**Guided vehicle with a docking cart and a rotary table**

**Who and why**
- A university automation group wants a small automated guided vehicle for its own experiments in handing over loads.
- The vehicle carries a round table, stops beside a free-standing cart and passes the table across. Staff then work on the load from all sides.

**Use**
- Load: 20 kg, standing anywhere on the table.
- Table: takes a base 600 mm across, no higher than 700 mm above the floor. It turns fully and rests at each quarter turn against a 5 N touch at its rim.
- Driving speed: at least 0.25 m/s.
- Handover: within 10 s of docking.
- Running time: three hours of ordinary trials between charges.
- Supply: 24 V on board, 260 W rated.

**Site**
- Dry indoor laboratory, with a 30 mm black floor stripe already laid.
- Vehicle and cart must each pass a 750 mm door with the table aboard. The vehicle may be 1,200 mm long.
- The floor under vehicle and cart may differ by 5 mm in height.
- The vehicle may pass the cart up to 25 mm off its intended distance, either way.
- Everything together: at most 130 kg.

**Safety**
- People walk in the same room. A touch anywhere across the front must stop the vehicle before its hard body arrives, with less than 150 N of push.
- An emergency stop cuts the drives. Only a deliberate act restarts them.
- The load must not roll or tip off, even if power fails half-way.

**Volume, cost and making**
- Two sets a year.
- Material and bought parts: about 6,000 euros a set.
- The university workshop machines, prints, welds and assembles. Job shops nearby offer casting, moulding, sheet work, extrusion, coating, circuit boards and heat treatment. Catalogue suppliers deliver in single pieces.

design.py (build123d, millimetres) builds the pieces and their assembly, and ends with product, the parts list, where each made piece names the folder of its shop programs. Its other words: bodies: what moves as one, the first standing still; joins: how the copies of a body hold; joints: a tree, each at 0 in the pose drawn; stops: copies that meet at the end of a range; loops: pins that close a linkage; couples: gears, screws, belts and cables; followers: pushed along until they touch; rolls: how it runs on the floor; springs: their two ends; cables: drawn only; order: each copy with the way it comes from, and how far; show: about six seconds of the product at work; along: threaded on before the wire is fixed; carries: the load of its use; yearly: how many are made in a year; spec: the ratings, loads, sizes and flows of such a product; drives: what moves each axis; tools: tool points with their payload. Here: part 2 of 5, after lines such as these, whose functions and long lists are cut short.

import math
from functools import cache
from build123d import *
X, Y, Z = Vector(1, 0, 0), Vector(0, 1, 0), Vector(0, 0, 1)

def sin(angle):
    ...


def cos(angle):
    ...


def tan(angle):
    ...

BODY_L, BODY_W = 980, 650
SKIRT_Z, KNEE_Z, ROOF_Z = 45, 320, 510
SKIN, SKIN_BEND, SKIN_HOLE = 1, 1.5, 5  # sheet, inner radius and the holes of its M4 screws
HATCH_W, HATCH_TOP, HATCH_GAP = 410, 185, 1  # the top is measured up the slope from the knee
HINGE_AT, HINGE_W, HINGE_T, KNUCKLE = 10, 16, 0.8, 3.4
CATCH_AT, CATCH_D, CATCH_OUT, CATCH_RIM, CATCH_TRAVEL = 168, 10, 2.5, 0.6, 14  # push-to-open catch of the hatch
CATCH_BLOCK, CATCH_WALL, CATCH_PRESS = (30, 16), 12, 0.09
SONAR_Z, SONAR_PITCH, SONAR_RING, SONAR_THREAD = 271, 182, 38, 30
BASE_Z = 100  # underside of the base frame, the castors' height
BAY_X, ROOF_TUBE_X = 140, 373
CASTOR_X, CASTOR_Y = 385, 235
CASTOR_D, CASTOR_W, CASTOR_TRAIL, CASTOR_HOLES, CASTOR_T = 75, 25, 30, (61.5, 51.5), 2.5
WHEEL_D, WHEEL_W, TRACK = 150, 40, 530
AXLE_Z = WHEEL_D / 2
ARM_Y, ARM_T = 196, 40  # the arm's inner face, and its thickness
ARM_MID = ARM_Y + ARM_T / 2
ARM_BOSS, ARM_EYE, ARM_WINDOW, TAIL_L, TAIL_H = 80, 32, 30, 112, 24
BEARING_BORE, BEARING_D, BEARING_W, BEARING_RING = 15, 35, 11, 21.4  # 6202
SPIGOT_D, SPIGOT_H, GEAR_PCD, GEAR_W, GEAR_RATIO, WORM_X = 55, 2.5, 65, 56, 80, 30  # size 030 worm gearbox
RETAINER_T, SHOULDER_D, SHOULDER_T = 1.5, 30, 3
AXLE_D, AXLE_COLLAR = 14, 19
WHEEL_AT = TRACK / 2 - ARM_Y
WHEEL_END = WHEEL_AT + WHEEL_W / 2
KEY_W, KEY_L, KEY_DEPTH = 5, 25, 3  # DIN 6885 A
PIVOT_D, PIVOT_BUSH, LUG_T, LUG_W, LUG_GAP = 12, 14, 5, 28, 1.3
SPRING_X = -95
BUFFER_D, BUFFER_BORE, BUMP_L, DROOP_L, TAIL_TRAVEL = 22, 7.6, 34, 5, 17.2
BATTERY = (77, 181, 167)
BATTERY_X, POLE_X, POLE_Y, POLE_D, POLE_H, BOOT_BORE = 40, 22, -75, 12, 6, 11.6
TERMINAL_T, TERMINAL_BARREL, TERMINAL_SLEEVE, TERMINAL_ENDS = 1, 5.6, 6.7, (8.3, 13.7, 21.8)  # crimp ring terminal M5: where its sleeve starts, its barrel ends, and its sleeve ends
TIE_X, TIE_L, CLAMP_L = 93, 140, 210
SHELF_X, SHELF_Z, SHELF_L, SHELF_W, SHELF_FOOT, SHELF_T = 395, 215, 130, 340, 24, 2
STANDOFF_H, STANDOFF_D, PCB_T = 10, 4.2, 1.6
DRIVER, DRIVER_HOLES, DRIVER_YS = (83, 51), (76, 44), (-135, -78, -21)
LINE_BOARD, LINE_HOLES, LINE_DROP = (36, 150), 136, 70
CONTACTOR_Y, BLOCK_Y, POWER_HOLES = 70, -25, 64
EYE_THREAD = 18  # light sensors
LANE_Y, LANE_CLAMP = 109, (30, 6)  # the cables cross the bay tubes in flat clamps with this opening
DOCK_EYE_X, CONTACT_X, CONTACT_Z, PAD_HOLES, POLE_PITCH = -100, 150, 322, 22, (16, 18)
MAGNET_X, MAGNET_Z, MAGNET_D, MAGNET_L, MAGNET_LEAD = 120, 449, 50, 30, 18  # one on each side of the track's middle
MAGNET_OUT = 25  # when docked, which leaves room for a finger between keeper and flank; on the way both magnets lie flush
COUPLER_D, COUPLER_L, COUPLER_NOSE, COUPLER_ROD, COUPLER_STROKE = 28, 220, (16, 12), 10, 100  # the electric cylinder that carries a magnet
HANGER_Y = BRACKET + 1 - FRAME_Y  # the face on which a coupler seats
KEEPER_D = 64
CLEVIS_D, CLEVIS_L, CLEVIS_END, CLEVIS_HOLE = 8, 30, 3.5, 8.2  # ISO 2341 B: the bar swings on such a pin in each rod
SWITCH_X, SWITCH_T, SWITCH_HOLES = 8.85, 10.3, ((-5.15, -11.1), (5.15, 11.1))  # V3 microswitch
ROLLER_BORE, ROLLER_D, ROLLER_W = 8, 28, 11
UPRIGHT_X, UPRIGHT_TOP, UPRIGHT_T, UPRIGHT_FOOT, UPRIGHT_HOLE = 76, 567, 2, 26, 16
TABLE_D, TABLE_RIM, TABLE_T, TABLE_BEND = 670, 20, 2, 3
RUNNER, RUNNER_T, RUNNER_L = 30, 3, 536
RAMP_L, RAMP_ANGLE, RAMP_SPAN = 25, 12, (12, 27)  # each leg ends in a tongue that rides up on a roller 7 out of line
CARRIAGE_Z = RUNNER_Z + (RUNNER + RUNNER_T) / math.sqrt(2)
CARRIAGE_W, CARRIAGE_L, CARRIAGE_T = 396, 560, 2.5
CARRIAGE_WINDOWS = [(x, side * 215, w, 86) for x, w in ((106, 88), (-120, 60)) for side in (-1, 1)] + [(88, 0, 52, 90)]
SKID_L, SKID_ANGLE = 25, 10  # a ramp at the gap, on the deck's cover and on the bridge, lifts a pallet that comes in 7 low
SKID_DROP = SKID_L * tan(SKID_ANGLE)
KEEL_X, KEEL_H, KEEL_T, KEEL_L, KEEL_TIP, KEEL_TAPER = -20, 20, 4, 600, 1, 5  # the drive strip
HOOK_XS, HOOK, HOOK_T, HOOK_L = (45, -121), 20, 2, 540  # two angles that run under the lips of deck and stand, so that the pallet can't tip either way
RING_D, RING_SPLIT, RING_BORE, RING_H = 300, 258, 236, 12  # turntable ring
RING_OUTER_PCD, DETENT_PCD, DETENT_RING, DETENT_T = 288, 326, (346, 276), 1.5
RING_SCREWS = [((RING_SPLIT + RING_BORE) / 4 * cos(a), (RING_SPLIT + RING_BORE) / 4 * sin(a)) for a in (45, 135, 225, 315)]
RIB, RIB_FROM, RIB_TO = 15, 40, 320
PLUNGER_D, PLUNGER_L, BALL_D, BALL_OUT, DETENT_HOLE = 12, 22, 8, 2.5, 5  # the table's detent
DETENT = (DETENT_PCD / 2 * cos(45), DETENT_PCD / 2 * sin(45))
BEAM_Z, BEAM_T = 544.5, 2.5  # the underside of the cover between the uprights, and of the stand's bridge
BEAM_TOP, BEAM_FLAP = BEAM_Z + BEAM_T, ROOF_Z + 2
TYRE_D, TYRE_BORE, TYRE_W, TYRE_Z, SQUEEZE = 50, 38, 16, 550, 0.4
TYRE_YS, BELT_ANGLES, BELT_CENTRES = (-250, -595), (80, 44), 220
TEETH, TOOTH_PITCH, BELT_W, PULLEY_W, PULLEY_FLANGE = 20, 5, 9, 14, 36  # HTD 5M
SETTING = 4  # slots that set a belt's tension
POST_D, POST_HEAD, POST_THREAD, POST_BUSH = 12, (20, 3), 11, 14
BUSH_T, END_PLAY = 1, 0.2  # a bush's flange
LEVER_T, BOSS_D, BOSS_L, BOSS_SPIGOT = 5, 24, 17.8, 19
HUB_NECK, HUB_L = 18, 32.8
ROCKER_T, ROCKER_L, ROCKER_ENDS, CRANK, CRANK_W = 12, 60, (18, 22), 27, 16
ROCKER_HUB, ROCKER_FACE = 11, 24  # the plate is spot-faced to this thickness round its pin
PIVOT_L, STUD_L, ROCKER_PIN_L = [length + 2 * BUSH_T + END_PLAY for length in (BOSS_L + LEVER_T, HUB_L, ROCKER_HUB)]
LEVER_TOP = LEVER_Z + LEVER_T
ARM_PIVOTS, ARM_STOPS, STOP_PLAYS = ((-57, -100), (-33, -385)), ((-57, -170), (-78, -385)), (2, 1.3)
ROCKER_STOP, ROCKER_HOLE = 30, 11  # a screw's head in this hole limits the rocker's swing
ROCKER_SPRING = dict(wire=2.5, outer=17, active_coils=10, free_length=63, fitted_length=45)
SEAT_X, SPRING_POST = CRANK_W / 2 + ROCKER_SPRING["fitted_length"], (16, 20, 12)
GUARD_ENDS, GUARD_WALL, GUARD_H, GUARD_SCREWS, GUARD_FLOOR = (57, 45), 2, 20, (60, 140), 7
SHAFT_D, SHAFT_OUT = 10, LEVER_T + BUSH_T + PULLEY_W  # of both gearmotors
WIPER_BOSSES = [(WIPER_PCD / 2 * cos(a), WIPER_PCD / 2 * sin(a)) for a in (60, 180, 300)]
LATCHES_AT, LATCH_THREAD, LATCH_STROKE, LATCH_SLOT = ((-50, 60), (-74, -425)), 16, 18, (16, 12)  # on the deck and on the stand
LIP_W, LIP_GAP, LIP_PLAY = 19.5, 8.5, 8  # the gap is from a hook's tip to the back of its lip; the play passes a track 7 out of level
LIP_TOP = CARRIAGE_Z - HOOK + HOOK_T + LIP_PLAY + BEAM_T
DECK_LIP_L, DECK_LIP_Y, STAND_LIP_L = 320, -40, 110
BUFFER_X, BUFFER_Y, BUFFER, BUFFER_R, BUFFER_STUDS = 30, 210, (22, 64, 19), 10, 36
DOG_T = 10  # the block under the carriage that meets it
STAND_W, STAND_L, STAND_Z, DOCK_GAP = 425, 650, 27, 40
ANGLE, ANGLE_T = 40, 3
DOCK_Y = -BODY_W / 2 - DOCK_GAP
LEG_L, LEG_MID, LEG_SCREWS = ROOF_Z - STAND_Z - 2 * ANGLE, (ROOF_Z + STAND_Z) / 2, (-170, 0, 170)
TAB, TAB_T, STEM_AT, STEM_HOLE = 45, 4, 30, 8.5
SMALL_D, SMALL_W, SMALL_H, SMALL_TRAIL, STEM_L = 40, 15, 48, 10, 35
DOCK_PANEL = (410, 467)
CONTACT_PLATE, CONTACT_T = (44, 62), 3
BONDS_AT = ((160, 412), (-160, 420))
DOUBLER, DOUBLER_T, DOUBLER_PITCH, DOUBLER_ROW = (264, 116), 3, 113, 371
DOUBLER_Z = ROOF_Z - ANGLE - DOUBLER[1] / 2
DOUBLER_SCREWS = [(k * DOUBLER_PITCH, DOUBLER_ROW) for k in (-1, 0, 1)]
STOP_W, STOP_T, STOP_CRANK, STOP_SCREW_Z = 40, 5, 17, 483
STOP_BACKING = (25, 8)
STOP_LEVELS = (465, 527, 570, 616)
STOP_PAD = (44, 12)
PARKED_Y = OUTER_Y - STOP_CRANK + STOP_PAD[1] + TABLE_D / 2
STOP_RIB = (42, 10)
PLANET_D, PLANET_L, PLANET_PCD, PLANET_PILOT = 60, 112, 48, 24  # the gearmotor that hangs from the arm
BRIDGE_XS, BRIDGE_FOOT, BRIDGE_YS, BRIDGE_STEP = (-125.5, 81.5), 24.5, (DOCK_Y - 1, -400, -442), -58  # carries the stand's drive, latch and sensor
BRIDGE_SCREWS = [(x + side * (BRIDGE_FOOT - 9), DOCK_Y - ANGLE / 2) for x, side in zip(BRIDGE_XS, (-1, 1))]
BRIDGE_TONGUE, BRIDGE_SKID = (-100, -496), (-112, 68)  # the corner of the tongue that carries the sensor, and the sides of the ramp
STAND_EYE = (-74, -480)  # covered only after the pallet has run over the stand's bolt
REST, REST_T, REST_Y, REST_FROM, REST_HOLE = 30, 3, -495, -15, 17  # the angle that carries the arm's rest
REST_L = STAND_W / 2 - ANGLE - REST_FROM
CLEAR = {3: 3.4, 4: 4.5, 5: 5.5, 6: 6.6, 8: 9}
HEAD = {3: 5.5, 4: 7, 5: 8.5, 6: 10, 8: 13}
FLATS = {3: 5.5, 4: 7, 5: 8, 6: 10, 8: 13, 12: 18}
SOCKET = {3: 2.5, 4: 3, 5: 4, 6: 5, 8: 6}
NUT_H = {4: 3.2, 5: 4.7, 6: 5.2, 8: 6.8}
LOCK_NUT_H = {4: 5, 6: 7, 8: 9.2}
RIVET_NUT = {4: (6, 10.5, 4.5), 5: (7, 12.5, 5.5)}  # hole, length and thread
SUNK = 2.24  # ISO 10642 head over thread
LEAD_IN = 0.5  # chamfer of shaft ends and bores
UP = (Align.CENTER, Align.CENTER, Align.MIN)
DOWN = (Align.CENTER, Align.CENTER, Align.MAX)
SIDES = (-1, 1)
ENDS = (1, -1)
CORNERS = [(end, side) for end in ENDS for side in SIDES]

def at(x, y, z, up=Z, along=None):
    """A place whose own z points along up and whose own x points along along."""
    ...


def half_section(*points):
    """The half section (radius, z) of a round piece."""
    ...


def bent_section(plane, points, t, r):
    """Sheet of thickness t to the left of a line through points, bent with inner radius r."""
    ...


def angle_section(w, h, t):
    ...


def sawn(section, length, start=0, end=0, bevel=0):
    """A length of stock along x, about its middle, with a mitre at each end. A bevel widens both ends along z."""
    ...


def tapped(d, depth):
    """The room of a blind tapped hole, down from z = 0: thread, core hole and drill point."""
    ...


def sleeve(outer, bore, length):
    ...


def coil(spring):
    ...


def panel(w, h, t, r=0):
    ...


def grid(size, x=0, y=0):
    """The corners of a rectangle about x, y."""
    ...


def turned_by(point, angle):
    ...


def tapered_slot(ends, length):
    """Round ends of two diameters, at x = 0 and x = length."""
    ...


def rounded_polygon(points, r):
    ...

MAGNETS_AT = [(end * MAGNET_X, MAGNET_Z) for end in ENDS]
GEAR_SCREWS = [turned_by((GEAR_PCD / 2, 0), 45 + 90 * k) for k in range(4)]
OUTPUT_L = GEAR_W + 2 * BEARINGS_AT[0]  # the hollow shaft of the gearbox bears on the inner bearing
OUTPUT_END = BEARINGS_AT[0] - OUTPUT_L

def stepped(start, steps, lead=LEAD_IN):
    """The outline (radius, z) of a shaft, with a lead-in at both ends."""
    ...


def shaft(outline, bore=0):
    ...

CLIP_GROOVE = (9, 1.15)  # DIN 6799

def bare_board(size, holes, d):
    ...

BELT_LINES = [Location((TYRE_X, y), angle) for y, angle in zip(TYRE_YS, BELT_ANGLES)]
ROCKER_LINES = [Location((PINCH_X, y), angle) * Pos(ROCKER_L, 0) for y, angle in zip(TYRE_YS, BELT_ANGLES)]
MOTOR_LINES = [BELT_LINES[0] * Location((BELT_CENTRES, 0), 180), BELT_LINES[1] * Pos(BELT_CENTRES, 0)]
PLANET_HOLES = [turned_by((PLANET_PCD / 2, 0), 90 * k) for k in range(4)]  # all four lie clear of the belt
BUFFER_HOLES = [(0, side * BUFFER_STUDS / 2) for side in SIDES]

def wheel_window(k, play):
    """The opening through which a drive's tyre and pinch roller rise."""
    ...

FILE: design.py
@cache
def make_bridge():
    """Stands on the dock head, in the product's own x and y. The stand's drive hangs under it, and a ramp reaches into the gap."""
    (left, right), (front, waist, back), (tongue, tip) = BRIDGE_XS, BRIDGE_YS, BRIDGE_TONGUE
    line = [(left - BRIDGE_FOOT, ROOF_Z), (left, ROOF_Z), (left, BEAM_Z), (right, BEAM_Z), (right, ROOF_Z), (right + BRIDGE_FOOT, ROOF_Z)]
    skid = [(front, BEAM_Z), (DOCK_Y, BEAM_Z), (DOCK_Y + SKID_L, BEAM_Z - SKID_DROP)]
    with BuildPart() as bridge:
        extrude(bent_section(Plane.XZ.offset(-front), line, BEAM_T, BEAM_T), amount=front - tip)
        extrude(bent_section(Plane.YZ.offset(BRIDGE_SKID[0]), skid, BEAM_T, BEAM_T), amount=BRIDGE_SKID[1] - BRIDGE_SKID[0], dir=X)
        with BuildSketch(Plane.XY.offset(ROOF_Z)):
            with Locations((BRIDGE_STEP, waist)):
                RectangleRounded(STAND_W, STAND_W, 6, align=(Align.MIN, Align.MAX))
            with Locations((tongue, back)):
                RectangleRounded(STAND_W, STAND_W, 6, align=(Align.MAX, Align.MAX))
            with Locations(ARM_PIVOTS[1], ARM_STOPS[1], *BRIDGE_SCREWS):
                Circle(CLEAR[6] / 2)
            with Locations(LATCHES_AT[1]):
                Circle(LATCH_THREAD / 2 + 0.2)
            with Locations(STAND_EYE):
                Circle(EYE_THREAD / 2 + 0.25)
        extrude(amount=BEAM_TOP - ROOF_Z, mode=Mode.SUBTRACT)
    return bridge.part


def keeper_lip(length, foot):
    """Its top lies on z = 0 and its leg rises; it is fitted the other way up, standing on the level foot."""
    with BuildPart() as lip:
        extrude(bent_section(Plane.YZ, [(0, LIP_TOP - foot), (0, 0), (LIP_W, 0)], BEAM_T, BEAM_T), amount=length / 2, both=True)
    return lip.part


@cache
def make_deck_lip():
    return keeper_lip(DECK_LIP_L, BEAM_TOP)


@cache
def make_outer_lip():  # on the foot of the rear upright
    return keeper_lip(DECK_LIP_L, ROOF_Z + UPRIGHT_T)


@cache
def make_stand_lip():
    return keeper_lip(STAND_LIP_L, BEAM_TOP)


def floating_arm(k, outline, motor_bore, motor_holes, d):
    """Drawn in the product's own x and y. The motor stands in slots, which tension the belt."""
    with BuildPart() as arm:
        with BuildSketch():
            add(outline)
            with Locations(ARM_PIVOTS[k]):
                Circle(BOSS_SPIGOT / 2 + 0.1, mode=Mode.SUBTRACT)
            with Locations(ARM_STOPS[k]):
                Circle(POST_D / 2 + STOP_PLAYS[k], mode=Mode.SUBTRACT)
            with Locations(BELT_LINES[k], ROCKER_LINES[k]):
                Circle(CLEAR[6] / 2, mode=Mode.SUBTRACT)
            with Locations(ROCKER_LINES[k] * Pos(-ROCKER_STOP, 0)):
                Circle(2.5, mode=Mode.SUBTRACT)
            with Locations(ROCKER_LINES[k] * Pos(SEAT_X + 2, -CRANK)):  # room for the spring
                RectangleRounded(ROCKER_SPRING["fitted_length"] + 6, 14, 1.5, align=(Align.MAX, Align.CENTER), mode=Mode.SUBTRACT)
            with Locations(MOTOR_LINES[k]):
                SlotCenterToCenter(SETTING, motor_bore, mode=Mode.SUBTRACT)
                with Locations(*motor_holes):
                    SlotCenterToCenter(SETTING, CLEAR[d], mode=Mode.SUBTRACT)
        extrude(amount=LEVER_T)
    return arm.part


@cache
def make_deck_arm():
    x, y, motor = ARM_PIVOTS[0][0] - 13, TYRE_YS[0] - 16, MOTOR_LINES[0].position
    with BuildSketch() as outline:
        add(rounded_polygon([(x, y), (KEEL_X, y), (54, y + 70), (62, y + 140), (motor.X + 44, motor.Y - 14), (motor.X + 20, motor.Y + 52), (motor.X - 6, motor.Y + 52), (x, motor.Y - 20)], 10))
        with Locations(BELT_LINES[0] * Pos(130, -10)):
            SlotCenterToCenter(30, 50, mode=Mode.SUBTRACT)
    return floating_arm(0, outline.sketch, SHAFT_D + 4, WIPER_BOSSES, 6)


def guard_outline():
    """Round the stand's belt, and its rocker and spring."""
    nose, heel, edge = -ROCKER_L - 19, SEAT_X + SPRING_POST[2] + 6, -CRANK - 14
    with BuildSketch() as outline:
        with Locations(BELT_LINES[1]):
            add(tapered_slot(GUARD_ENDS, BELT_CENTRES))
        with Locations(ROCKER_LINES[1]):
            add(rounded_polygon([(nose, 30), (nose, -12), (-14, edge), (heel, edge), (heel + 50, 30)], 10))
    return outline.sketch


@cache
def make_stand_arm():
    (px, py), (sx, _), motor = ARM_PIVOTS[1], ARM_STOPS[1], MOTOR_LINES[1].position
    edge = BRIDGE_STEP + 2
    with BuildSketch() as outline:
        add(guard_outline())
        add(rounded_polygon([(edge, TYRE_YS[1]), (motor.X, motor.Y - 15), (motor.X, motor.Y + 15), (px + 16, py + 14), (sx - 14, py + 14), (sx - 14, py - 14), (edge, py - 14)], 8))
        with Locations(MOTOR_LINES[1]):
            SlotCenterToCenter(SETTING, PLANET_D + 3)
        with Locations((0, -452)):
            Circle(36, mode=Mode.SUBTRACT)
        with Locations(*[BELT_LINES[1] * Pos(x, 0) for x in GUARD_SCREWS]):
            Circle(2, mode=Mode.SUBTRACT)
    return floating_arm(1, outline.sketch, PLANET_PILOT + 0.3, PLANET_HOLES, 5)


@cache
def make_belt_guard():
    """Stands on the stand's arm; its screws lie between the two strands of the belt."""
    screws = [BELT_LINES[1] * Pos(x, 0) for x in GUARD_SCREWS]
    with BuildPart() as guard:
        extrude(guard_outline(), amount=GUARD_H)
        with BuildSketch():
            add(guard_outline())
            offset(amount=-GUARD_WALL)
            with Locations(*screws):
                Circle(HEAD[4] / 2 + 3, mode=Mode.SUBTRACT)
        extrude(amount=GUARD_H - GUARD_WALL, mode=Mode.SUBTRACT)
        with BuildSketch(Plane.XY.offset(GUARD_H)):
            add(wheel_window(1, 0.7))
        extrude(amount=-GUARD_WALL, mode=Mode.SUBTRACT)
        with Locations(*[screw * Pos(0, 0, GUARD_H) for screw in screws]):
            CounterBoreHole(CLEAR[4] / 2, HEAD[4] / 2 + 0.75, GUARD_H - GUARD_FLOOR)
        with BuildSketch():  # room for the heads of the motor's screws
            with Locations(*[MOTOR_LINES[1] * Pos(x, y) for x, y in PLANET_HOLES]):
                SlotCenterToCenter(SETTING, 11)
        extrude(amount=3.5, mode=Mode.SUBTRACT)
    return guard.part


def rocker_blank():
    with BuildPart() as blank:
        with BuildSketch():
            with Locations((-ROCKER_L, 0)):
                add(tapered_slot(ROCKER_ENDS, ROCKER_L))
            RectangleRounded(CRANK_W, CRANK + ROCKER_SPRING["outer"] / 2, 1.5, align=(Align.CENTER, Align.MAX))
        extrude(amount=ROCKER_T)
    return blank.part


@cache
def make_rocker():
    """A bell crank about z. The pinch roller stands toward -x, and the spring presses on the +x face of the crank."""
    with BuildPart() as rocker:
        add(rocker_blank())
        with Locations((0, 0, ROCKER_T)):
            CounterBoreHole(POST_BUSH / 2, ROCKER_FACE / 2, ROCKER_T - ROCKER_HUB)
        with Locations((-ROCKER_STOP, 0)):
            Hole(ROCKER_HOLE / 2)
        with Locations((-ROCKER_L, 0)):
            Hole(4)
        with Locations(at(0, -CRANK, ROCKER_T / 2, X)):
            Hole(3)
    return rocker.part


@cache
def make_spring_post():
    """Stands on its -x end."""
    with BuildPart() as post:
        Box(*SPRING_POST)
        with Locations((BUSH_T + (ROCKER_T - SPRING_POST[0]) / 2, 0)):
            Hole(3)
    return post.part


def post_outline(length):
    return stepped(0, [(POST_D - 0.03, length), (POST_HEAD[0], length + POST_HEAD[1])], 0.3)


def headed_post(length):
    """It seats with its whole end face on z = 0, and is screwed on from behind."""
    with BuildPart() as post:
        add(shaft(post_outline(length)))
        with Locations(at(0, 0, 0, -Z)):
            add(tapped(6, POST_THREAD), mode=Mode.SUBTRACT)
    return post.part


@cache
def make_pivot_post():
    return headed_post(PIVOT_L)


@cache
def make_wheel_stud():
    return headed_post(STUD_L)


@cache
def make_rocker_pin():
    return headed_post(ROCKER_PIN_L)


BOSS_STEPS = [(BOSS_D, BOSS_L), (BOSS_SPIGOT, BOSS_L + LEVER_T)]


@cache
def make_pivot_boss():
    with BuildPart() as boss:
        add(shaft(stepped(0, BOSS_STEPS)))
        with Locations(at(0, 0, 0, -Z), (0, 0, BOSS_L + LEVER_T)):
            CounterSinkHole(POST_BUSH / 2, POST_BUSH / 2 + LEAD_IN, BOSS_L, 90)
    return boss.part


TYRE_SEAT = TYRE_Z - LEVER_TOP - BUSH_T
HUB_STEPS = [(HUB_NECK + 0.04, PULLEY_W), (HUB_NECK + 6, TYRE_SEAT - 1), (TYRE_BORE + 4, TYRE_SEAT), (TYRE_BORE, TYRE_SEAT + TYRE_W)]
HUB_RECESS = POST_HEAD[0] + 2


@cache
def make_friction_hub():
    with BuildPart() as hub:
        add(shaft(stepped(0, HUB_STEPS)))
        with Locations(at(0, 0, 0, -Z)):
            CounterSinkHole(POST_BUSH / 2, POST_BUSH / 2 + LEAD_IN, HUB_L + 1, 90)
        with Locations((0, 0, HUB_L)):  # takes the stud's head
            Cylinder(HUB_RECESS / 2, TYRE_W, align=UP, mode=Mode.SUBTRACT)
    return hub.part


@cache
def make_friction_tyre():
    return sleeve(TYRE_D, TYRE_BORE, TYRE_W)


@cache
def make_rocker_spring():
    return coil(ROCKER_SPRING)


# ================================================================ carriage and table
@cache
def make_carriage_plate():
    with BuildPart() as plate:
        with BuildSketch():
            RectangleRounded(CARRIAGE_W, CARRIAGE_L, 10)
            for x, y, w, h in CARRIAGE_WINDOWS:
                with Locations((x, y)):
                    RectangleRounded(w, h, 12, mode=Mode.SUBTRACT)
            with Locations(*RING_SCREWS):
                Circle(CLEAR[5] / 2, mode=Mode.SUBTRACT)
            with Locations(*[(x, y - centre) for (x, y), centre in zip(LATCHES_AT, (0, PARKED_Y))]):  # each bolt has its own lane and slot
                SlotOverall(*LATCH_SLOT, rotation=90, mode=Mode.SUBTRACT)
            with Locations(DETENT):
                Circle(PLUNGER_D / 2 + 0.1, mode=Mode.SUBTRACT)
        extrude(amount=CARRIAGE_T)
    return plate.part


@cache
def make_runner():
    root, (run, rise) = RUNNER_L / 2 + RUNNER_T, turned_by((RAMP_L, 0), RAMP_ANGLE)
    ramps = [(-root - run, rise), (-root, 0), (root, 0), (root + run, rise)]
    with BuildPart() as runner:
        extrude(bent_section(Plane.YZ, [(0, RUNNER), (0, 0), (RUNNER, 0)], RUNNER_T, RUNNER_T), amount=RUNNER_L / 2, both=True)
        for plane in (Plane.XY.offset(RAMP_SPAN[0]), Plane.XZ.offset(-RAMP_SPAN[1])):
            extrude(bent_section(plane, ramps, RUNNER_T, RUNNER_T), amount=RAMP_SPAN[1] - RAMP_SPAN[0], dir=plane.z_dir)
    return runner.part


@cache
def make_drive_strip():
    """Both ends taper, to open the pinch of the next drive."""
    taper = (KEEL_T - KEEL_TIP) / 2 / tan(KEEL_TAPER)
    end = [(KEEL_L / 2 - taper, -KEEL_T / 2), (KEEL_L / 2, -KEEL_TIP / 2), (KEEL_L / 2, KEEL_TIP / 2), (KEEL_L / 2 - taper, KEEL_T / 2)]
    with BuildPart() as strip:
        with BuildSketch(Plane.XZ):
            Polygon(*end, *[(-x, -z) for x, z in end], align=None)
        extrude(amount=KEEL_H / 2, both=True)
    return strip.part


@cache
def make_hook_strip():
    return sawn(angle_section(HOOK, HOOK, HOOK_T), HOOK_L)


@cache
def make_home_dog():
    with BuildPart() as dog:
        Box(BUFFER[0], DOG_T, KEEL_H)
    return dog.part


@cache
def make_table():
    """Its face lies on z = 0 and the rim rises; it is fitted the other way up."""
    with BuildPart() as table:
        revolve(bent_section(Plane.XZ, [(0, 0), (TABLE_D / 2, 0), (TABLE_D / 2, TABLE_RIM)], TABLE_T, TABLE_BEND), Axis.Z)
    return table.part


@cache
def make_table_rib():
    with BuildPart() as rib:
        Box(RIB_TO - RIB_FROM, RIB, RIB)
        with Locations(((RING_OUTER_PCD - RIB_FROM - RIB_TO) / 2, 0, RIB / 2)):
            Hole(2)
    return rib.part


@cache
def make_detent_ring():
    with BuildPart() as ring:
        add(sleeve(*DETENT_RING, DETENT_T))
        with PolarLocations(RING_OUTER_PCD / 2, 4):
            Hole(CLEAR[4] / 2)
        with PolarLocations(DETENT_PCD / 2, 4, 45):
            Hole(DETENT_HOLE / 2)
    return ring.part


# ================================================================ stand
def stand_member(length, wall_holes=(), flange_holes=()):
    """An angle of the top or bottom ring: its flange points along y, its wall along z. Holes: (x, distance from the corner, diameter)."""
    with BuildPart() as member:
        add(sawn(angle_section(ANGLE, ANGLE, ANGLE_T), length, 45, -45))
        for x, z, d in wall_holes:
            with Locations(at(x, 0, z, -Y)):
                Hole(d / 2)
        for x, y, d in flange_holes:
            with Locations((x, y, 0)):
                Hole(d / 2)
    return member.part


@cache
def make_stand_side():
    return stand_member(STAND_L)


@cache
def make_stand_end():
    return stand_member(STAND_W)

@cache
def make_stop_end():
    return stand_member(STAND_W, [(0, ROOF_Z - STOP_SCREW_Z, CLEAR[6])])


@cache
def make_dock_sill():
    return stand_member(STAND_W, [(0, ANGLE / 2, CLEAR[4])])


@cache
def make_dock_head():
    return stand_member(STAND_W, [(-STAND_W / 8, ANGLE / 2, CLEAR[4])], [(x, DOCK_Y - y, CLEAR[6]) for x, y in BRIDGE_SCREWS])


@cache
def make_outer_leg():
    return sawn(angle_section(ANGLE, ANGLE, ANGLE_T), LEG_L)


@cache
def make_dock_leg():
    with BuildPart() as leg:
        add(make_outer_leg())
        with Locations(*[(x, ANGLE / 2, 0) for x in LEG_SCREWS]):
            Hole(CLEAR[4] / 2)
    return leg.part


@cache
def make_castor_bracket():
    with BuildPart() as bracket:
        add(sawn(angle_section(TAB, TAB, TAB_T), ANGLE))
        with Locations((0, STEM_AT, 0)):
            Hole(STEM_HOLE / 2)
    return bracket.part


@cache
def make_arm_rest():
    """Its bolt stands just under the stand arm, and takes a load on the roller off the pivot."""
    with BuildPart() as rest:
        add(sawn(angle_section(REST, REST, REST_T), REST_L))
        with Locations((-REST_FROM - REST_L / 2, REST_HOLE, 0)):
            Hole(CLEAR[8] / 2)
    return rest.part


DOCK_SCREWS = [(side * (STAND_W - ANGLE) / 2, LEG_MID + z) for side in SIDES for z in LEG_SCREWS] + [(0, STAND_Z + ANGLE / 2), (-STAND_W / 8, ROOF_Z - ANGLE / 2)]


@cache
def make_dock_panel():
    with BuildPart() as dock:
        with BuildSketch():
            with Locations((0, LEG_MID)):
                RectangleRounded(*DOCK_PANEL, 3)
            with Locations(*DOCK_SCREWS, *DOUBLER_SCREWS, *BONDS_AT):
                Circle(SKIN_HOLE / 2, mode=Mode.SUBTRACT)
            with Locations(*MAGNETS_AT):
                Circle(CLEAR[8] / 2, mode=Mode.SUBTRACT)
            with Locations((CONTACT_X, CONTACT_Z)):
                Circle(6.25, mode=Mode.SUBTRACT)
        extrude(amount=SKIN)
    return dock.part


@cache
def make_doubler():
    """Welded under the dock head; it carries the keepers of both magnets."""
    with BuildPart() as doubler:
        add(panel(*DOUBLER, DOUBLER_T, 2))
        with Locations(*[(x, z - DOUBLER_Z) for x, z in DOUBLER_SCREWS]):
            Hole(CLEAR[4] / 2)
        with Locations(*[(x, z - DOUBLER_Z) for x, z in MAGNETS_AT]):
            Hole(CLEAR[6] / 2)
    return doubler.part


@cache
def make_contact_plate():
    with BuildPart() as plate:
        add(panel(*CONTACT_PLATE, CONTACT_T, 2))
        Hole(6.25)
    return plate.part


@cache
def make_end_stop():
    """Its y = 0 lies on the stand's outer end."""
    line = [(0, STOP_LEVELS[0]), (0, STOP_LEVELS[1]), (-STOP_CRANK, STOP_LEVELS[2]), (-STOP_CRANK, STOP_LEVELS[3])]
    with BuildPart() as stop:
        extrude(bent_section(Plane.YZ, line, STOP_T, 1.25 * STOP_T), amount=STOP_W / 2, both=True)
        with Locations(at(0, 0, STOP_SCREW_Z, Y)):
            Hole(CLEAR[6] / 2)
    return stop.part


@cache
def make_stop_rib():
    with BuildPart() as rib:
        with BuildSketch():
            Polygon((0, 0), (0, STOP_RIB[1]), (-STOP_RIB[0], 2), (-STOP_RIB[0], 0), align=None)
        extrude(amount=STOP_T)
    return rib.part


@cache
def make_stop_backing():
    with BuildPart() as backing:
        Box(STOP_W, *STOP_BACKING)
        Hole(3)
    return backing.part


@cache
def make_stop_pad():
    return panel(STOP_W, *STOP_PAD, 2)


# ================================================================ bought: fasteners
def screw(head, d, length, socket):
    """A screw whose head has the half section head; it bears on z = 0."""
    top = head[-1][1]
    with BuildPart() as part:
        revolve(half_section((0, -length), (d / 2 - 0.4, -length), (d / 2, 0.4 - length), *head, (0, top)), Axis.Z)
        with BuildSketch(Plane.XY.offset(top)):
            RegularPolygon(socket / 2, 6, major_radius=False)
        extrude(amount=-0.4 * d, mode=Mode.SUBTRACT)
    return part.part


@cache
def make_cap_screw(d, length):
    return screw([(d / 2, 0), (HEAD[d] / 2, 0), (HEAD[d] / 2, 0.9 * d), (HEAD[d] / 2 - 0.1 * d, d)], d, length, SOCKET[d])


@cache
def make_button_screw(d, length):
    r = {4: 3.8, 5: 4.75, 6: 5.25, 8: 7}[d]
    return screw([(d / 2, 0), (r, 0), (r, 0.08 * d), (0.9 * r, 0.22 * d), (0.45 * d, 0.55 * d)], d, length, 0.62 * d)


@cache
def make_sunk_screw(d, length):
    return screw([(d / 2, -(SUNK - 1) * d / 2), (SUNK * d / 2, 0)], d, length, 0.62 * d)


def hexagon(flats, height, bore=0):
    with BuildPart() as part:
        with BuildSketch():
            RegularPolygon(flats / 2, 6, major_radius=False)
            if bore:
                Circle(bore / 2, mode=Mode.SUBTRACT)
        extrude(amount=height)
    return part.part


@cache
def make_hex_bolt(d, length):
    with BuildPart() as bolt:
        add(hexagon(FLATS[d], 0.66 * d))
        Cylinder(d / 2, length, align=DOWN)
    return bolt.part


@cache
def make_nut(d):
    return hexagon(FLATS[d], NUT_H[d], d)


@cache
def make_lock_nut(d):
    with BuildPart() as nut:
        add(make_nut(d))
        add(sleeve(0.94 * FLATS[d], d, LOCK_NUT_H[d]))
    return nut.part


@cache
def make_panel_nut(d, flats, height=4):
    return hexagon(flats, height, d)


@cache
def make_rivet_nut(d):
    """As sold, before it is set. Its small head lies flush with z = 0."""
    hole, length, threaded = RIVET_NUT[d]
    r, neck = hole / 2, d / 2 + 0.3
    with BuildPart() as nut:
        revolve(half_section((neck, 0), (r + LEAD_IN, 0), (r, -LEAD_IN), (r, 0.4 - length), (r - 0.4, -length), (d / 2, -length), (d / 2, threaded - length), (neck, threaded - length)), Axis.Z)
    return nut.part


@cache
def make_washer(bore, outer, t):
    return sleeve(outer, bore, t)


@cache
def make_tie_rod():
    with BuildPart() as rod:
        Cylinder(3, TIE_L, align=DOWN)
    return rod.part


@cache
def make_e_clip():
    with BuildPart() as clip:
        add(sleeve(18.5, CLIP_GROOVE[0], 1.1))
        Box(10, 7.6, 3, align=(Align.MIN, Align.CENTER, Align.CENTER), mode=Mode.SUBTRACT)
    return clip.part


@cache
def make_clevis_pin():
    """Its head seats on z = 0, and the hole for the split pin runs along y."""
    r = CLEVIS_D / 2
    with BuildPart() as pin:
        add(shaft([(r - 0.8, -CLEVIS_L), (r, 2 - CLEVIS_L), (r, 0), (7, 0), (7, 2), (6, 3)]))
        with Locations(at(0, 0, CLEVIS_END - CLEVIS_L, Y)):
            Hole(1)
    return pin.part


@cache
def make_split_pin():
    """Its eye stands on z = 0, and its half-round legs are bent apart behind the clevis pin."""
    r, knee = 0.88, CLEVIS_D + 0.5
    with BuildPart() as pin:
        Cylinder(r, knee + r, align=DOWN)
        Cylinder(r, 1, align=UP)
        with Locations(at(0, 0, 2.25, Y)):
            Cylinder(1.75, 2 * r + 0.04)
            Hole(r)
        with Locations(*[at(0, 0, -knee, (side * sin(45), 0, -cos(45)), Y) for side in SIDES]):
            Box(1.4, r, 16 - knee, align=UP)
    return pin.part


@cache
def make_key():
    with BuildPart() as key:
        with BuildSketch():
            SlotOverall(KEY_L, KEY_W)
        extrude(amount=KEY_W)
    return key.part


@cache
def make_bush(bore, length, flange):
    """A plastic bush with a wall and a flange of 1; the flange seats on z = 0."""
    r = bore / 2
    return shaft([(r + 0.6, 1 - length), (r + 1, 1.8 - length), (r + 1, 0), (flange / 2, 0), (flange / 2, 1)], bore + 0.04)


@cache
def make_board_post():
    return sleeve(STANDOFF_D, 3, SHELF_T + STANDOFF_H)


@cache
def make_line_post():
    with BuildPart() as post:
        add(hexagon(FLATS[4], LINE_DROP))
        with Locations((0, 0, 0), (0, 0, LINE_DROP)):
            Hole(2, 10)
    return post.part


CLIP_REACH, CLIP_BORE = 12, 7


@cache
def make_cable_clip():
    with BuildPart() as clip:
        with BuildSketch(Plane.XZ):
            with Locations((CLIP_REACH, CLIP_BORE / 2 + 1)):
                Circle(CLIP_BORE / 2 + 1)
            with Locations((-5, 0)):
                Rectangle(CLIP_REACH + 5, 2, align=(Align.MIN, Align.MIN))
            with Locations((CLIP_REACH, CLIP_BORE / 2 + 1)):
                Circle(CLIP_BORE / 2, mode=Mode.SUBTRACT)
        extrude(amount=5, both=True)
        Hole(CLEAR[4] / 2)
    return clip.part


@cache
def make_cable_clamp():
    """Stuck on z = 0; the cables run along x."""
    with BuildPart() as clamp:
        with BuildSketch(Plane.YZ):
            RectangleRounded(LANE_CLAMP[0] + 4, LANE_CLAMP[1] + 2.5, 0.8, align=(Align.CENTER, Align.MIN))
            with Locations((0, 1)):
                Rectangle(*LANE_CLAMP, align=(Align.CENTER, Align.MIN), mode=Mode.SUBTRACT)
        extrude(amount=9, both=True)
    return clamp.part


# ================================================================ bought: bearings, castors, wheels
@cache
def make_inner_ring(bore, ring, width):
    return sleeve(ring, bore, width)


@cache
def make_axle_outer_ring():
    return shaft(stepped(0, [(BEARING_D, BEARING_W)], 0.3), BEARING_RING + 0.1)


ROLLER_RING = 14


@cache
def make_roller_outer_ring(edge):
    with BuildPart() as ring:
        add(sleeve(ROLLER_D, ROLLER_RING + 0.1, ROLLER_W))
        fillet(ring.edges().filter_by(GeomType.CIRCLE).group_by(SortBy.RADIUS)[-1], edge)
        with Locations((0, 0, 0), (0, 0, ROLLER_W)):  # the shields lie in from the faces
            Cylinder(ROLLER_D / 2 - 3.5, 1.2, mode=Mode.SUBTRACT)
    return ring.part


def castor_fork(top, head, gap, t, axle, pin, king):
    """A pressed fork under z = top, with its axle at (x, z)."""
    with BuildPart() as fork:
        with Locations((0, 0, top)):
            Cylinder(head / 2, t, align=DOWN)
            Box(0.7 * head, gap + 2 * t, t, align=DOWN)
        for side in SIDES:
            with BuildSketch(Plane.XZ.offset(side * (gap + t) / 2)):
                Polygon((-0.35 * head, top - t), (axle[0] - 0.9 * pin, axle[1] - 0.6 * pin), (axle[0] + 1.1 * pin, axle[1] + 0.1 * pin), (0.35 * head, top - t), align=None)
                with Locations(axle):
                    Circle(1.1 * pin)
            extrude(amount=t / 2, both=True)
        with Locations(at(axle[0], 0, axle[1], Y)):
            Cylinder(pin / 2, gap + 2 * t)
            Cylinder(0.7 * pin, gap + 2 * t + 0.6 * pin)
            Cylinder(pin, gap, mode=Mode.SUBTRACT)
            Cylinder(pin / 2, gap)
        with Locations((0, 0, top)):
            Hole(king / 2 + 0.1, t + 1)
    return fork.part


def castor_wheel(d, w, hub, pin):
    with BuildPart() as wheel:
        Cylinder(d / 2, w)
        fillet(wheel.edges().filter_by(GeomType.CIRCLE), 0.25 * w)
        with Locations((0, 0, -w / 2), (0, 0, w / 2)):
            Cylinder(0.33 * d, 0.3 * w, mode=Mode.SUBTRACT)
        Cylinder(pin, hub)
        Hole(pin / 2 + 0.1)
    return wheel.part


@cache
def make_castor_top():
    with BuildPart() as top:
        with Locations((0, 0, -CASTOR_T)):
            add(panel(77, 67, CASTOR_T, 6))
            Cylinder(23, 8.8, align=DOWN)  # ball race
            Cylinder(5, 12, align=DOWN)  # king pin
        with Locations((0, 0, -14.2)):
            Cylinder(7.5, 2.4, align=DOWN)
        with Locations(*grid(CASTOR_HOLES)):
            Hole(4.1)
    return top.part


@cache
def make_castor_fork():
    return castor_fork(-11.5, 50, 32, CASTOR_T, (CASTOR_TRAIL, CASTOR_D / 2 - BASE_Z), 8, 10)


@cache
def make_castor_wheel():
    return castor_wheel(CASTOR_D, CASTOR_W, 31.6, 8)


@cache
def make_small_castor_stem():
    with BuildPart() as stem:
        revolve(half_section((0, -6.8), (5.5, -6.8), (5.5, -4.9), (4, -4.9), (4, -3), (12.5, -3), (12.5, -1), (11.5, 0), (4, 0), (4, STEM_L - 0.6), (3.4, STEM_L), (0, STEM_L)), Axis.Z)
    return stem.part


@cache
def make_small_castor_fork():
    return castor_fork(-3.2, 25, 18, 1.5, (SMALL_TRAIL, SMALL_D / 2 - SMALL_H), 5, 8)


@cache
def make_small_castor_wheel():
    return castor_wheel(SMALL_D, SMALL_W, 17.6, 5)


def keyed_bore(start, end):
    with BuildPart() as room:
        with BuildSketch(Plane.XY.offset(start)):
            Circle(AXLE_D / 2)
            Rectangle(AXLE_D / 2 + 2.3, KEY_W, align=(Align.MIN, Align.CENTER))
        extrude(amount=end - start)
    return room.part


WHEEL_RIM = WHEEL_D / 2 - 12


@cache
def make_wheel_centre():
    """In the arm's coordinates: the boss bears on the outer bearing."""
    a, b, boss = WHEEL_END - WHEEL_W, WHEEL_END, ARM_T - SHOULDER_T
    with BuildPart() as centre:
        revolve(half_section((0, boss), (10.5, boss), (10.5, a - 2), (17, a), (18, a + 17), (WHEEL_RIM - 5, a + 17), (WHEEL_RIM - 4, a), (WHEEL_RIM, a),
                             (WHEEL_RIM, b), (WHEEL_RIM - 4, b), (WHEEL_RIM - 5, b - 17), (18, b - 17), (17, b), (0, b)), Axis.Z)
        add(keyed_bore(boss, b), mode=Mode.SUBTRACT)
    return centre.part


@cache
def make_wheel_tyre():
    with BuildPart() as tyre:
        with Locations((0, 0, WHEEL_AT)):
            Cylinder(WHEEL_D / 2, WHEEL_W)
        fillet(tyre.edges().filter_by(GeomType.CIRCLE), 5)
        Hole(WHEEL_RIM)
    return tyre.part


@cache
def make_ring_inner():
    with BuildPart() as ring:
        add(sleeve(RING_SPLIT - 0.2, RING_BORE, RING_H - 1))
        with Locations(*RING_SCREWS):
            Hole(2.5)
    return ring.part


@cache
def make_ring_outer():
    with BuildPart() as ring:
        with Locations((0, 0, 1)):
            add(sleeve(RING_D, RING_SPLIT, RING_H - 1))
        with Locations(*[at(*turned_by((RING_OUTER_PCD / 2, 0), 90 * k), 1, -Z) for k in range(4)]):
            CounterSinkHole(CLEAR[4] / 2, SUNK * 2, RING_H, 90)
    return ring.part


PLUNGER_SET = 0.3  # the ball is still pressed in so far when it is seated
BALL_Z = RING_H - math.sqrt(BALL_D**2 - DETENT_HOLE**2) / 2  # its centre over the carriage, seated in a hole of the detent ring
PLUNGER_Z = BALL_Z + BALL_D / 2 - BALL_OUT + PLUNGER_SET


@cache
def make_plunger_body():
    with BuildPart() as body:
        Cylinder(PLUNGER_D / 2, PLUNGER_L, align=DOWN)
        Hole(BALL_D / 2 + 0.03, BALL_D + 1)
        with Locations((0, 0, -PLUNGER_L)):
            Box(2, PLUNGER_D, 5, mode=Mode.SUBTRACT)
    return body.part


@cache
def make_plunger_ball():
    with BuildPart() as ball:
        Sphere(BALL_D / 2)
    return ball.part


@cache
def make_home_buffer():
    """Its steel base seats on z = 0, and two studs point down."""
    with BuildPart() as buffer:
        Box(*BUFFER, align=UP)
        fillet(buffer.edges().filter_by(Axis.X).group_by(Axis.Z)[-1], BUFFER_R)
        with Locations(*BUFFER_HOLES):
            Cylinder(2.5, 12, align=DOWN)
    return buffer.part


@cache
def make_catch_barrel():
    """Its rim seats on z = 0."""
    r = (CATCH_D + CATCH_PRESS) / 2
    with BuildPart() as barrel:
        add(shaft([(r - 0.8, -40), (r, -39.2), (r, 0), (6.25, 0), (6.25, CATCH_RIM)]))
        with Locations((0, 0, CATCH_RIM)):
            Hole(3.35, 38)
    return barrel.part


@cache
def make_catch_plunger():
    """The magnet in its tip holds the steel hatch."""
    return shaft(stepped(CATCH_OUT - 2 * CATCH_TRAVEL, [(6.5, CATCH_OUT)], 0.4))


# ================================================================ bought: motors and belts
CAN_Z, CAN_L, CAN_D, BRAKE_L, ENCODER_L = 55, 110, 63, 29, 20
BRAKE_Z = CAN_Z + CAN_L


@cache
def make_gear_case():
    """The output is y, the worm stands upright."""
    with BuildPart() as case:
        with BuildSketch(Plane.XZ):
            with Locations((7, 0)):
                RectangleRounded(94, 80, 12)
        extrude(amount=GEAR_W / 2, both=True)
        with Locations(at(0, 0, 0, Y)):
            Cylinder(SPIGOT_D / 2, GEAR_W + 2 * SPIGOT_H)
            Cylinder(26, 20, mode=Mode.SUBTRACT)
            Hole(12.55)
        with Locations((WORM_X, 0, CAN_Z)):
            Cylinder(40, 7, align=DOWN)
            Cylinder(22, 20, align=DOWN)
            Cylinder(9, 80, align=DOWN, mode=Mode.SUBTRACT)
            Cylinder(4.05, 90, align=DOWN, mode=Mode.SUBTRACT)
        with Locations(*[(x, side * GEAR_W / 2, z) for side in SIDES for x, z in GEAR_SCREWS]):
            Cylinder(3, 26, rotation=(90, 0, 0), mode=Mode.SUBTRACT)
    return case.part


@cache
def make_gear_output():
    with BuildPart() as output:
        with Locations(at(0, 0, 0, Y)):
            Cylinder(10.5, OUTPUT_L)
            Cylinder(12.5, GEAR_W + 2 * SPIGOT_H)
            Cylinder(WORM_X - 8, 18)
            add(keyed_bore(-GEAR_W, GEAR_W), mode=Mode.SUBTRACT)
    return output.part


@cache
def make_motor_can():
    with BuildPart() as can:
        revolve(half_section((4.05, 0), (40, 0), (40, 6), (CAN_D / 2, 6), (CAN_D / 2, CAN_L - 2), (CAN_D / 2 - 2, CAN_L), (4.05, CAN_L),
                             (4.05, CAN_L - 10), (22, CAN_L - 10), (22, 10), (4.05, 10)), Axis.Z)
        with Locations((CAN_D / 2, 0, CAN_L - 20)):  # terminal box
            Box(14, 26, 22)
    return can.part


@cache
def make_motor_rotor():
    end = BRAKE_Z + BRAKE_L + ENCODER_L - 4
    return shaft(stepped(-34, [(8, -18), (15, 18), (8, CAN_Z + 18), (42, BRAKE_Z - 32), (22, BRAKE_Z - 14), (8, end)]))


@cache
def make_motor_brake():
    return shaft(stepped(0, [(56, 7), (52, 9), (56, BRAKE_L)]), 8.1)


@cache
def make_motor_encoder():
    with BuildPart() as encoder:
        Cylinder(20, ENCODER_L, align=UP)
        fillet(encoder.edges().sort_by(Axis.Z)[-1], 2)
        with Locations((20, 0, ENCODER_L / 2)):  # plug
            Box(12, 16, 8)
        Hole(4.05, ENCODER_L - 3)
    return encoder.part


WIPER_AXIS, WIPER_CAN = (28, -30), (41, 117)  # the worm's y and z, and the can's ends along x


@cache
def make_wiper_gearbox():
    """The bosses seat on z = 0, the shaft points up."""
    with BuildPart() as gearbox:
        with Locations((0, 0, WIPER_AXIS[1])):
            Cylinder(35, 32)
        with Locations(at(WIPER_CAN[0], *WIPER_AXIS, X)):
            Cylinder(11, 80, align=DOWN)
            Cylinder(27, 6, align=DOWN)
        Cylinder(12, 20, align=DOWN)
        with Locations(*WIPER_BOSSES):
            Cylinder(7, 30, align=DOWN)
            Hole(3, 14)
        Hole(SHAFT_D / 2 + 0.05, 40)
    return gearbox.part


@cache
def make_wiper_can():
    with BuildPart() as can:
        with Locations(at(WIPER_CAN[0], *WIPER_AXIS, X)):
            Cylinder(26, WIPER_CAN[1] - WIPER_CAN[0], align=UP)
        fillet(can.faces().sort_by(Axis.X)[-1].edges(), 6)
    return can.part


@cache
def make_motor_shaft():
    with BuildPart() as output:
        add(shaft(stepped(-39.8, [(SHAFT_D - 0.02, SHAFT_OUT)])))
        with Locations((SHAFT_D - 1, 0, SHAFT_OUT)):  # the flat
            Box(SHAFT_D, SHAFT_D, PULLEY_W + 2, align=DOWN, mode=Mode.SUBTRACT)
    return output.part


@cache
def make_planet_motor():
    """The gearhead seats on z = 0, the shaft points up."""
    with BuildPart() as motor:
        add(shaft(stepped(-PLANET_L, [(PLANET_D, -52), (PLANET_D - 4, -46), (PLANET_D, 0), (PLANET_PILOT, 2)], 1)))
        with Locations(*PLANET_HOLES):
            Hole(2.5, 10)
        Hole(SHAFT_D / 2 + 0.05, 40)
    return motor.part


PITCH_R = TEETH * TOOTH_PITCH / (2 * math.pi)
TIP_R, GROOVE = PITCH_R - 0.57, 2.16


def pulley(bore, flanges):
    """It stands on z = 0, where its first flange lies."""
    with BuildPart() as wheel:
        Cylinder(PULLEY_FLANGE / 2, PULLEY_W, align=UP)
        with BuildSketch(Plane.XY.offset(1.5)):
            Circle(PULLEY_FLANGE)
            Circle(TIP_R, mode=Mode.SUBTRACT)
            with PolarLocations(TIP_R, TEETH):
                Polygon((0.3, -1.7), (0.3, 1.7), (-GROOVE, 1.1), (-GROOVE, -1.1), align=None)
        extrude(amount=PULLEY_W - 1.5 * flanges, mode=Mode.SUBTRACT)
        Hole(bore / 2)
    return wheel.part


@cache
def make_wheel_pulley():
    return pulley(HUB_NECK, 2)


@cache
def make_motor_pulley():
    """It has no upper flange, so that the belt slips on."""
    with BuildPart() as wheel:
        add(pulley(SHAFT_D, 1))
        with Locations(at(0, 0, PULLEY_W / 2, X)):
            Cylinder(2, TIP_R, align=UP, mode=Mode.SUBTRACT)
    return wheel.part


@cache
def make_set_screw():
    with BuildPart() as grub:
        Cylinder(2, 6, align=DOWN)
    return grub.part


@cache
def make_belt(centres):
    """Lies round pulleys at x = 0 and x = centres, about z = 0."""
    def along(s, depth):
        r, turn = TIP_R - depth, TEETH * TOOTH_PITCH / 2
        lap, s = divmod(s % (2 * (centres + turn)), centres + turn)
        x, y = (s, r) if s < centres else (centres + r * math.sin((s - centres) / PITCH_R), r * math.cos((s - centres) / PITCH_R))
        return (centres - x, -y) if lap else (x, y)

    tooth = [(-1.55, 0), (-1, 1.95), (1, 1.95), (1.55, 0)]
    with BuildPart() as belt:
        with BuildSketch():
            with Locations((centres / 2, 0)):
                SlotCenterToCenter(centres, 2 * PITCH_R + 2.3)
            Polygon(*[along(k * TOOTH_PITCH + s, depth) for k in range(2 * centres // TOOTH_PITCH + TEETH) for s, depth in tooth], align=None, mode=Mode.SUBTRACT)
        extrude(amount=BELT_W / 2, both=True)
    return belt.part


LATCH_D, LATCH_L, LATCH_NOSE = 30, 62, 9


@cache
def make_latch_body():
    """The shoulder seats on z = 0, the M16 nose points up."""
    with BuildPart() as body:
        revolve(half_section((0, -LATCH_L), (LATCH_D / 2, -LATCH_L), (LATCH_D / 2, 0), (8, 0), (8, LATCH_NOSE), (4.05, LATCH_NOSE), (4.05, -30), (0, -30)), Axis.Z)
    return body.part


@cache
def make_latch_bolt():
    return shaft(stepped(-30, [(8, CARRIAGE_Z - 5 - BEAM_Z)], 1))


ROD_OUT = HANGER_Y + BODY_W / 2 + MAGNET_OUT - MAGNET_L  # as far as the magnet's back, when docked


@cache
def make_coupler_body():
    """The shoulder seats on z = 0, the threaded nose points up."""
    with BuildPart() as body:
        add(shaft(stepped(-COUPLER_L, [(COUPLER_D, 0), COUPLER_NOSE])))
        with Locations((0, 0, COUPLER_NOSE[1])):
            Hole(COUPLER_ROD / 2 + 0.05, COUPLER_NOSE[1] + COUPLER_STROKE + MAGNET_OUT)
    return body.part


@cache
def make_coupler_rod():
    return shaft(stepped(-COUPLER_STROKE, [(COUPLER_ROD, ROD_OUT), (6, ROD_OUT + 8)]))


# ================================================================ bought: electrics
@cache
def make_battery():
    with BuildPart() as battery:
        add(panel(*BATTERY, 4))
        fillet(battery.edges().group_by(Axis.Z)[0], 3)
        with Locations(*[(end * POLE_X, POLE_Y, BATTERY[2]) for end in ENDS]):
            Cylinder(POLE_D / 2, POLE_H, align=UP)
            with Locations((0, 0, POLE_H)):
                Hole(2.5, POLE_THREAD)
    return battery.part


BOOT_H, BOOT_WALL, POLE_FUSE_H, POLE_FUSE_SEAT, POLE_THREAD = 16, 2.5, 22, 11, 10


@cache
def make_pole_terminal():
    """Its ring lies on z = 0, and the cable leaves along x."""
    start, floor, end = TERMINAL_ENDS
    with BuildPart() as terminal:
        with BuildSketch():
            Circle(4.75)
            Rectangle(start + 1, 4.8, align=(Align.MIN, Align.CENTER))
            Circle(2.65, mode=Mode.SUBTRACT)
        extrude(amount=TERMINAL_T)
        with Locations(at(end, 0, TERMINAL_BARREL / 2, X)):
            Cylinder(TERMINAL_SLEEVE / 2, end - start, align=DOWN)
            Hole(TERMINAL_BARREL / 2, end - floor)
    return terminal.part


@cache
def make_pole_boot():
    """Pushed onto its pole, over the screw's head. Its snout is open below, and covers the terminal."""
    snout, tunnel = TERMINAL_ENDS[2] + BOOT_WALL, TERMINAL_SLEEVE + 0.5
    with BuildPart() as boot:
        Cylinder(POLE_D / 2 + 3, BOOT_H, align=UP)
        Box(snout, tunnel + 2 * BOOT_WALL, BOOT_H, align=(Align.MIN, Align.CENTER, Align.MIN))
        fillet(boot.edges().group_by(Axis.Z)[-1], 1.5)
        Cylinder(BOOT_BORE / 2, BOOT_H - BOOT_WALL, align=UP, mode=Mode.SUBTRACT)
        Box(snout, tunnel, BOOT_H - BOOT_WALL, align=(Align.MIN, Align.CENTER, Align.MIN), mode=Mode.SUBTRACT)
    return boot.part


@cache
def make_pole_fuse():
    with BuildPart() as fuse:
        add(panel(26, 26, POLE_FUSE_H, 3))
        Cylinder(POLE_D / 2 + 0.2, POLE_H, align=UP, mode=Mode.SUBTRACT)
        with Locations((0, 0, POLE_FUSE_H)):
            CounterBoreHole(CLEAR[5] / 2, 5, POLE_FUSE_H - POLE_FUSE_SEAT)
    return fuse.part


def power_unit(size, studs):
    """A moulded block on a foot with two M4 holes, with terminal studs on top."""
    with BuildPart() as unit:
        add(panel(POWER_HOLES + 12, 16, 4, 3))
        add(panel(*size, 3))
        with Locations(*[(x, y, size[2]) for x, y in studs]):
            Cylinder(3, 8, align=UP)
        with Locations(*[(end * POWER_HOLES / 2, 0) for end in ENDS]):
            Hole(CLEAR[4] / 2)
    return unit.part


CONTACTOR, FUSE_HOLDER, BUS_BLOCK = (48, 56, 56), (52, 24, 22), (52, 60, 22)


@cache
def make_contactor():
    return power_unit(CONTACTOR, grid((28, 34)))


@cache
def make_fuse_holder():
    return power_unit(FUSE_HOLDER, [(end * 17, 0) for end in ENDS])


@cache
def make_bus_block():
    return power_unit(BUS_BLOCK, [(end * 15, y) for end in ENDS for y in (-20, 0, 20)])


@cache
def make_motor_driver():
    with BuildPart() as driver:
        add(bare_board(DRIVER, grid(DRIVER_HOLES), 3.2))
        with Locations((-33, 0, PCB_T)):  # supply and motor terminals
            Box(14, 36, 14, align=UP)
        with Locations((-18, 0, PCB_T)):
            with GridLocations(0, 11.5, 1, 4):  # capacitors
                Cylinder(5, 10.5, align=UP)
        with Locations((2, 0, PCB_T)):
            with GridLocations(12, 10, 2, 4):  # bridge transistors
                Box(9, 6.5, 2.3, align=UP)
        with Locations((37, 0, PCB_T)):  # control input
            Box(8, 15, 10, align=UP)
    return driver.part


def barrel(flange, height, thread, length):
    """A panel part: its flange seats on z = 0, its thread runs down through the panel."""
    return shaft([(thread / 2 - 0.6, -length), (thread / 2, 0.6 - length), (thread / 2, 0), (flange / 2, 0), (flange / 2, height - 0.8), (flange / 2 - 0.8, height)])


SONAR_L, SONAR_FACE, EYE_L, SWITCH_L, SOCKET_L, BUTTON_TRAVEL = 32, 25, 36, 40, 16, 5


@cache
def make_sonar_body():
    with BuildPart() as body:
        add(barrel(SONAR_RING, 3, SONAR_THREAD, SONAR_L))
        with Locations((0, 0, 3)):
            Hole(SONAR_FACE / 2, 4)
    return body.part


@cache
def make_sonar_face():
    return shaft([(SONAR_FACE / 2, -1), (SONAR_FACE / 2, 1.5)])


@cache
def make_light_sensor():
    return barrel(24, 4, EYE_THREAD, EYE_L)


@cache
def make_reflector():
    return panel(20, 40, 3, 3)


@cache
def make_stop_body():
    with BuildPart() as body:
        add(barrel(29.5, 11, 22, SWITCH_L))
        with Locations((0, 0, 11)):
            Hole(9.1, 4 + BUTTON_TRAVEL)
    return body.part


@cache
def make_stop_head():
    return shaft([(9, 7), (9, 20), (20, 22), (20, 31), (16, 37), (8, 39)])


@cache
def make_button_cap():
    return shaft(stepped(7, [(18, 13)]))


@cache
def make_buzzer():
    return barrel(29.5, 16, 22, SWITCH_L)


@cache
def make_main_switch():
    with BuildPart() as switch:
        add(barrel(44, 6, 22, SWITCH_L))
        Box(40, 10, 24, align=UP)  # the grip
    return switch.part


@cache
def make_panel_socket(poles):
    with BuildPart() as socket:
        add(barrel(21, 8, 16, SOCKET_L))
        with Locations((0, 0, 8)):
            Hole(6.5, 6)
        with PolarLocations(3.5, poles):
            Hole(1.2, 10)
    return socket.part


SWITCH_PIN = at(-SWITCH_X, 6.3, SWITCH_T / 2, -X)  # the plunger's tip, held down by the flag
SWITCH_TRAVEL = [-0.3, 1.9]


@cache
def make_switch_plunger():
    return shaft(stepped(-6, [(3.2, 0)]))


@cache
def make_bumper_switch():
    """One side lies on z = 0, the plunger points to -x."""
    with BuildPart() as switch:
        add(panel(15.9, 27.8, SWITCH_T, 2))
        with Locations(SWITCH_PIN):
            Hole(1.7, 8)
        with Locations(*[(11, y, SWITCH_T / 2) for y in (-6, 2, 10)]):  # tabs
            Box(8, 0.5, 4.8)
        with Locations(*SWITCH_HOLES):
            Hole(1.55)
    return switch.part


DOCK_PAD_T = 9


@cache
def make_dock_pad():
    """The block under the nine contact strips."""
    with BuildPart() as pad:
        add(panel(3 * POLE_PITCH[0] + 4, 3 * POLE_PITCH[1] + 4, DOCK_PAD_T, 4))
        Cylinder(6, 10, align=DOWN)  # the leads' boss
        with Locations(*[(0, side * PAD_HOLES) for side in SIDES]):
            Hole(2, 8)
    return pad.part


@cache
def make_pad_strip():
    return panel(POLE_PITCH[0] - 2, POLE_PITCH[1] - 2, 1, 1)


CONTACT_REACH, CONTACT_HEAD = DOCK_GAP - SKIN - DOCK_PAD_T - 1, 14


@cache
def make_contact_body():
    with BuildPart() as body:
        add(barrel(16, CONTACT_HEAD, 12, 16))
        add(panel(3 * POLE_PITCH[0] - 2, 3 * POLE_PITCH[1] - 4, CONTACT_HEAD, 4))
    return body.part


@cache
def make_contact_tip():
    return shaft([(4, CONTACT_HEAD), (4, CONTACT_REACH - 2.5), (2, CONTACT_REACH)])

@cache
def make_dock_magnet():
    """Its back seats on z = 0."""
    with BuildPart() as magnet:
        add(shaft(stepped(0, [(MAGNET_D, MAGNET_L)])))
        with Locations((0, 0, MAGNET_L - 0.3)):  # the potted coil, between the poles
            add(sleeve(MAGNET_D - 8, 24, 1), mode=Mode.SUBTRACT)
        Hole(3, 10)
    return magnet.part


KEEPER_L = DOCK_GAP - SKIN - MAGNET_OUT


@cache
def make_keeper():
    """A steel disc that can tilt on a rubber mount; the stud points to -z."""
    return shaft([(3, -14), (3, 0), (15, 0), (15, KEEPER_L - 6), (KEEPER_D / 2, KEEPER_L - 6), (KEEPER_D / 2, KEEPER_L - 1), (KEEPER_D / 2 - 1, KEEPER_L)])


HINGE_LEAF = HINGE_W / 2


def hinge_leaf(way, first):
    """One leaf of the piano hinge, with every other knuckle. The pin runs along x."""
    roll = HATCH_W / 21
    with BuildPart() as leaf:
        with Locations((0, way * (KNUCKLE / 2 + 0.2 + HINGE_LEAF) / 2, 0)):
            Box(HATCH_W, HINGE_LEAF - KNUCKLE / 2 - 0.2, HINGE_T, align=UP)
        with Locations(*[((k - 10) * roll, 0, 0) for k in range(first, 21, 2)]):
            with Locations((0, way * KNUCKLE / 2, 0)):
                Box(roll - 0.3, KNUCKLE - 0.4, HINGE_T, align=UP)
            with Locations(at(0, 0, KNUCKLE / 2, X)):
                Cylinder(KNUCKLE / 2, roll - 0.3)
        with Locations(at(0, 0, KNUCKLE / 2, X)):
            Cylinder(0.95 if first else 0.9, HATCH_W - 0.3, mode=Mode.SUBTRACT if first else Mode.ADD)
    return leaf.part


@cache
def make_fixed_leaf():
    return hinge_leaf(-1, 0)


@cache
def make_moving_leaf():
    return hinge_leaf(1, 1)


# ================================================================ where the copies lie
def member(point, flange, wall):
    """The place of an angle whose corner runs through point."""
    return at(*point, wall, flange.cross(wall))


def under(place, depth):
    """The far side of a wall of that depth, facing away from it."""
    return place * at(0, 0, -depth, -Z)


def lifted(places, z):
    return [place * Pos(0, 0, z) for place in places]


def spread(places, points, z=0):
    return [place * Pos(x, y, z) for place in places for x, y in points]


ARMS = [at(0, side * ARM_Y, AXLE_Z, side * Y) for side in SIDES]
MOTOR_Y = ARM_Y - GEAR_W / 2
GEARBOXES = [Pos(0, side * MOTOR_Y, AXLE_Z) for side in SIDES]
WORMS = spread(GEARBOXES, [(WORM_X, 0)])
AXLE_ENDS = [arm * end for arm in ARMS for end in (at(0, 0, OUTPUT_END, -Z), Pos(0, 0, WHEEL_END))]
PINS = spread(ARMS, [(BAY_X, 0)], -LUG_GAP - LUG_T)
SPRING_LINES = [Pos(SPRING_X, side * ARM_MID) for side in SIDES]
DROOP_Z = AXLE_Z - TAIL_H / 2 - TAIL_TRAVEL - DROOP_L
CASTORS = [at(end * CASTOR_X, side * CASTOR_Y, BASE_Z, Z, -X) for end, side in CORNERS]
CASTOR_WHEELS = [castor * at(CASTOR_TRAIL, 0, CASTOR_D / 2 - BASE_Z, Y) for castor in CASTORS]
TIES = [Pos(end * TIE_X, 0) for end in ENDS]
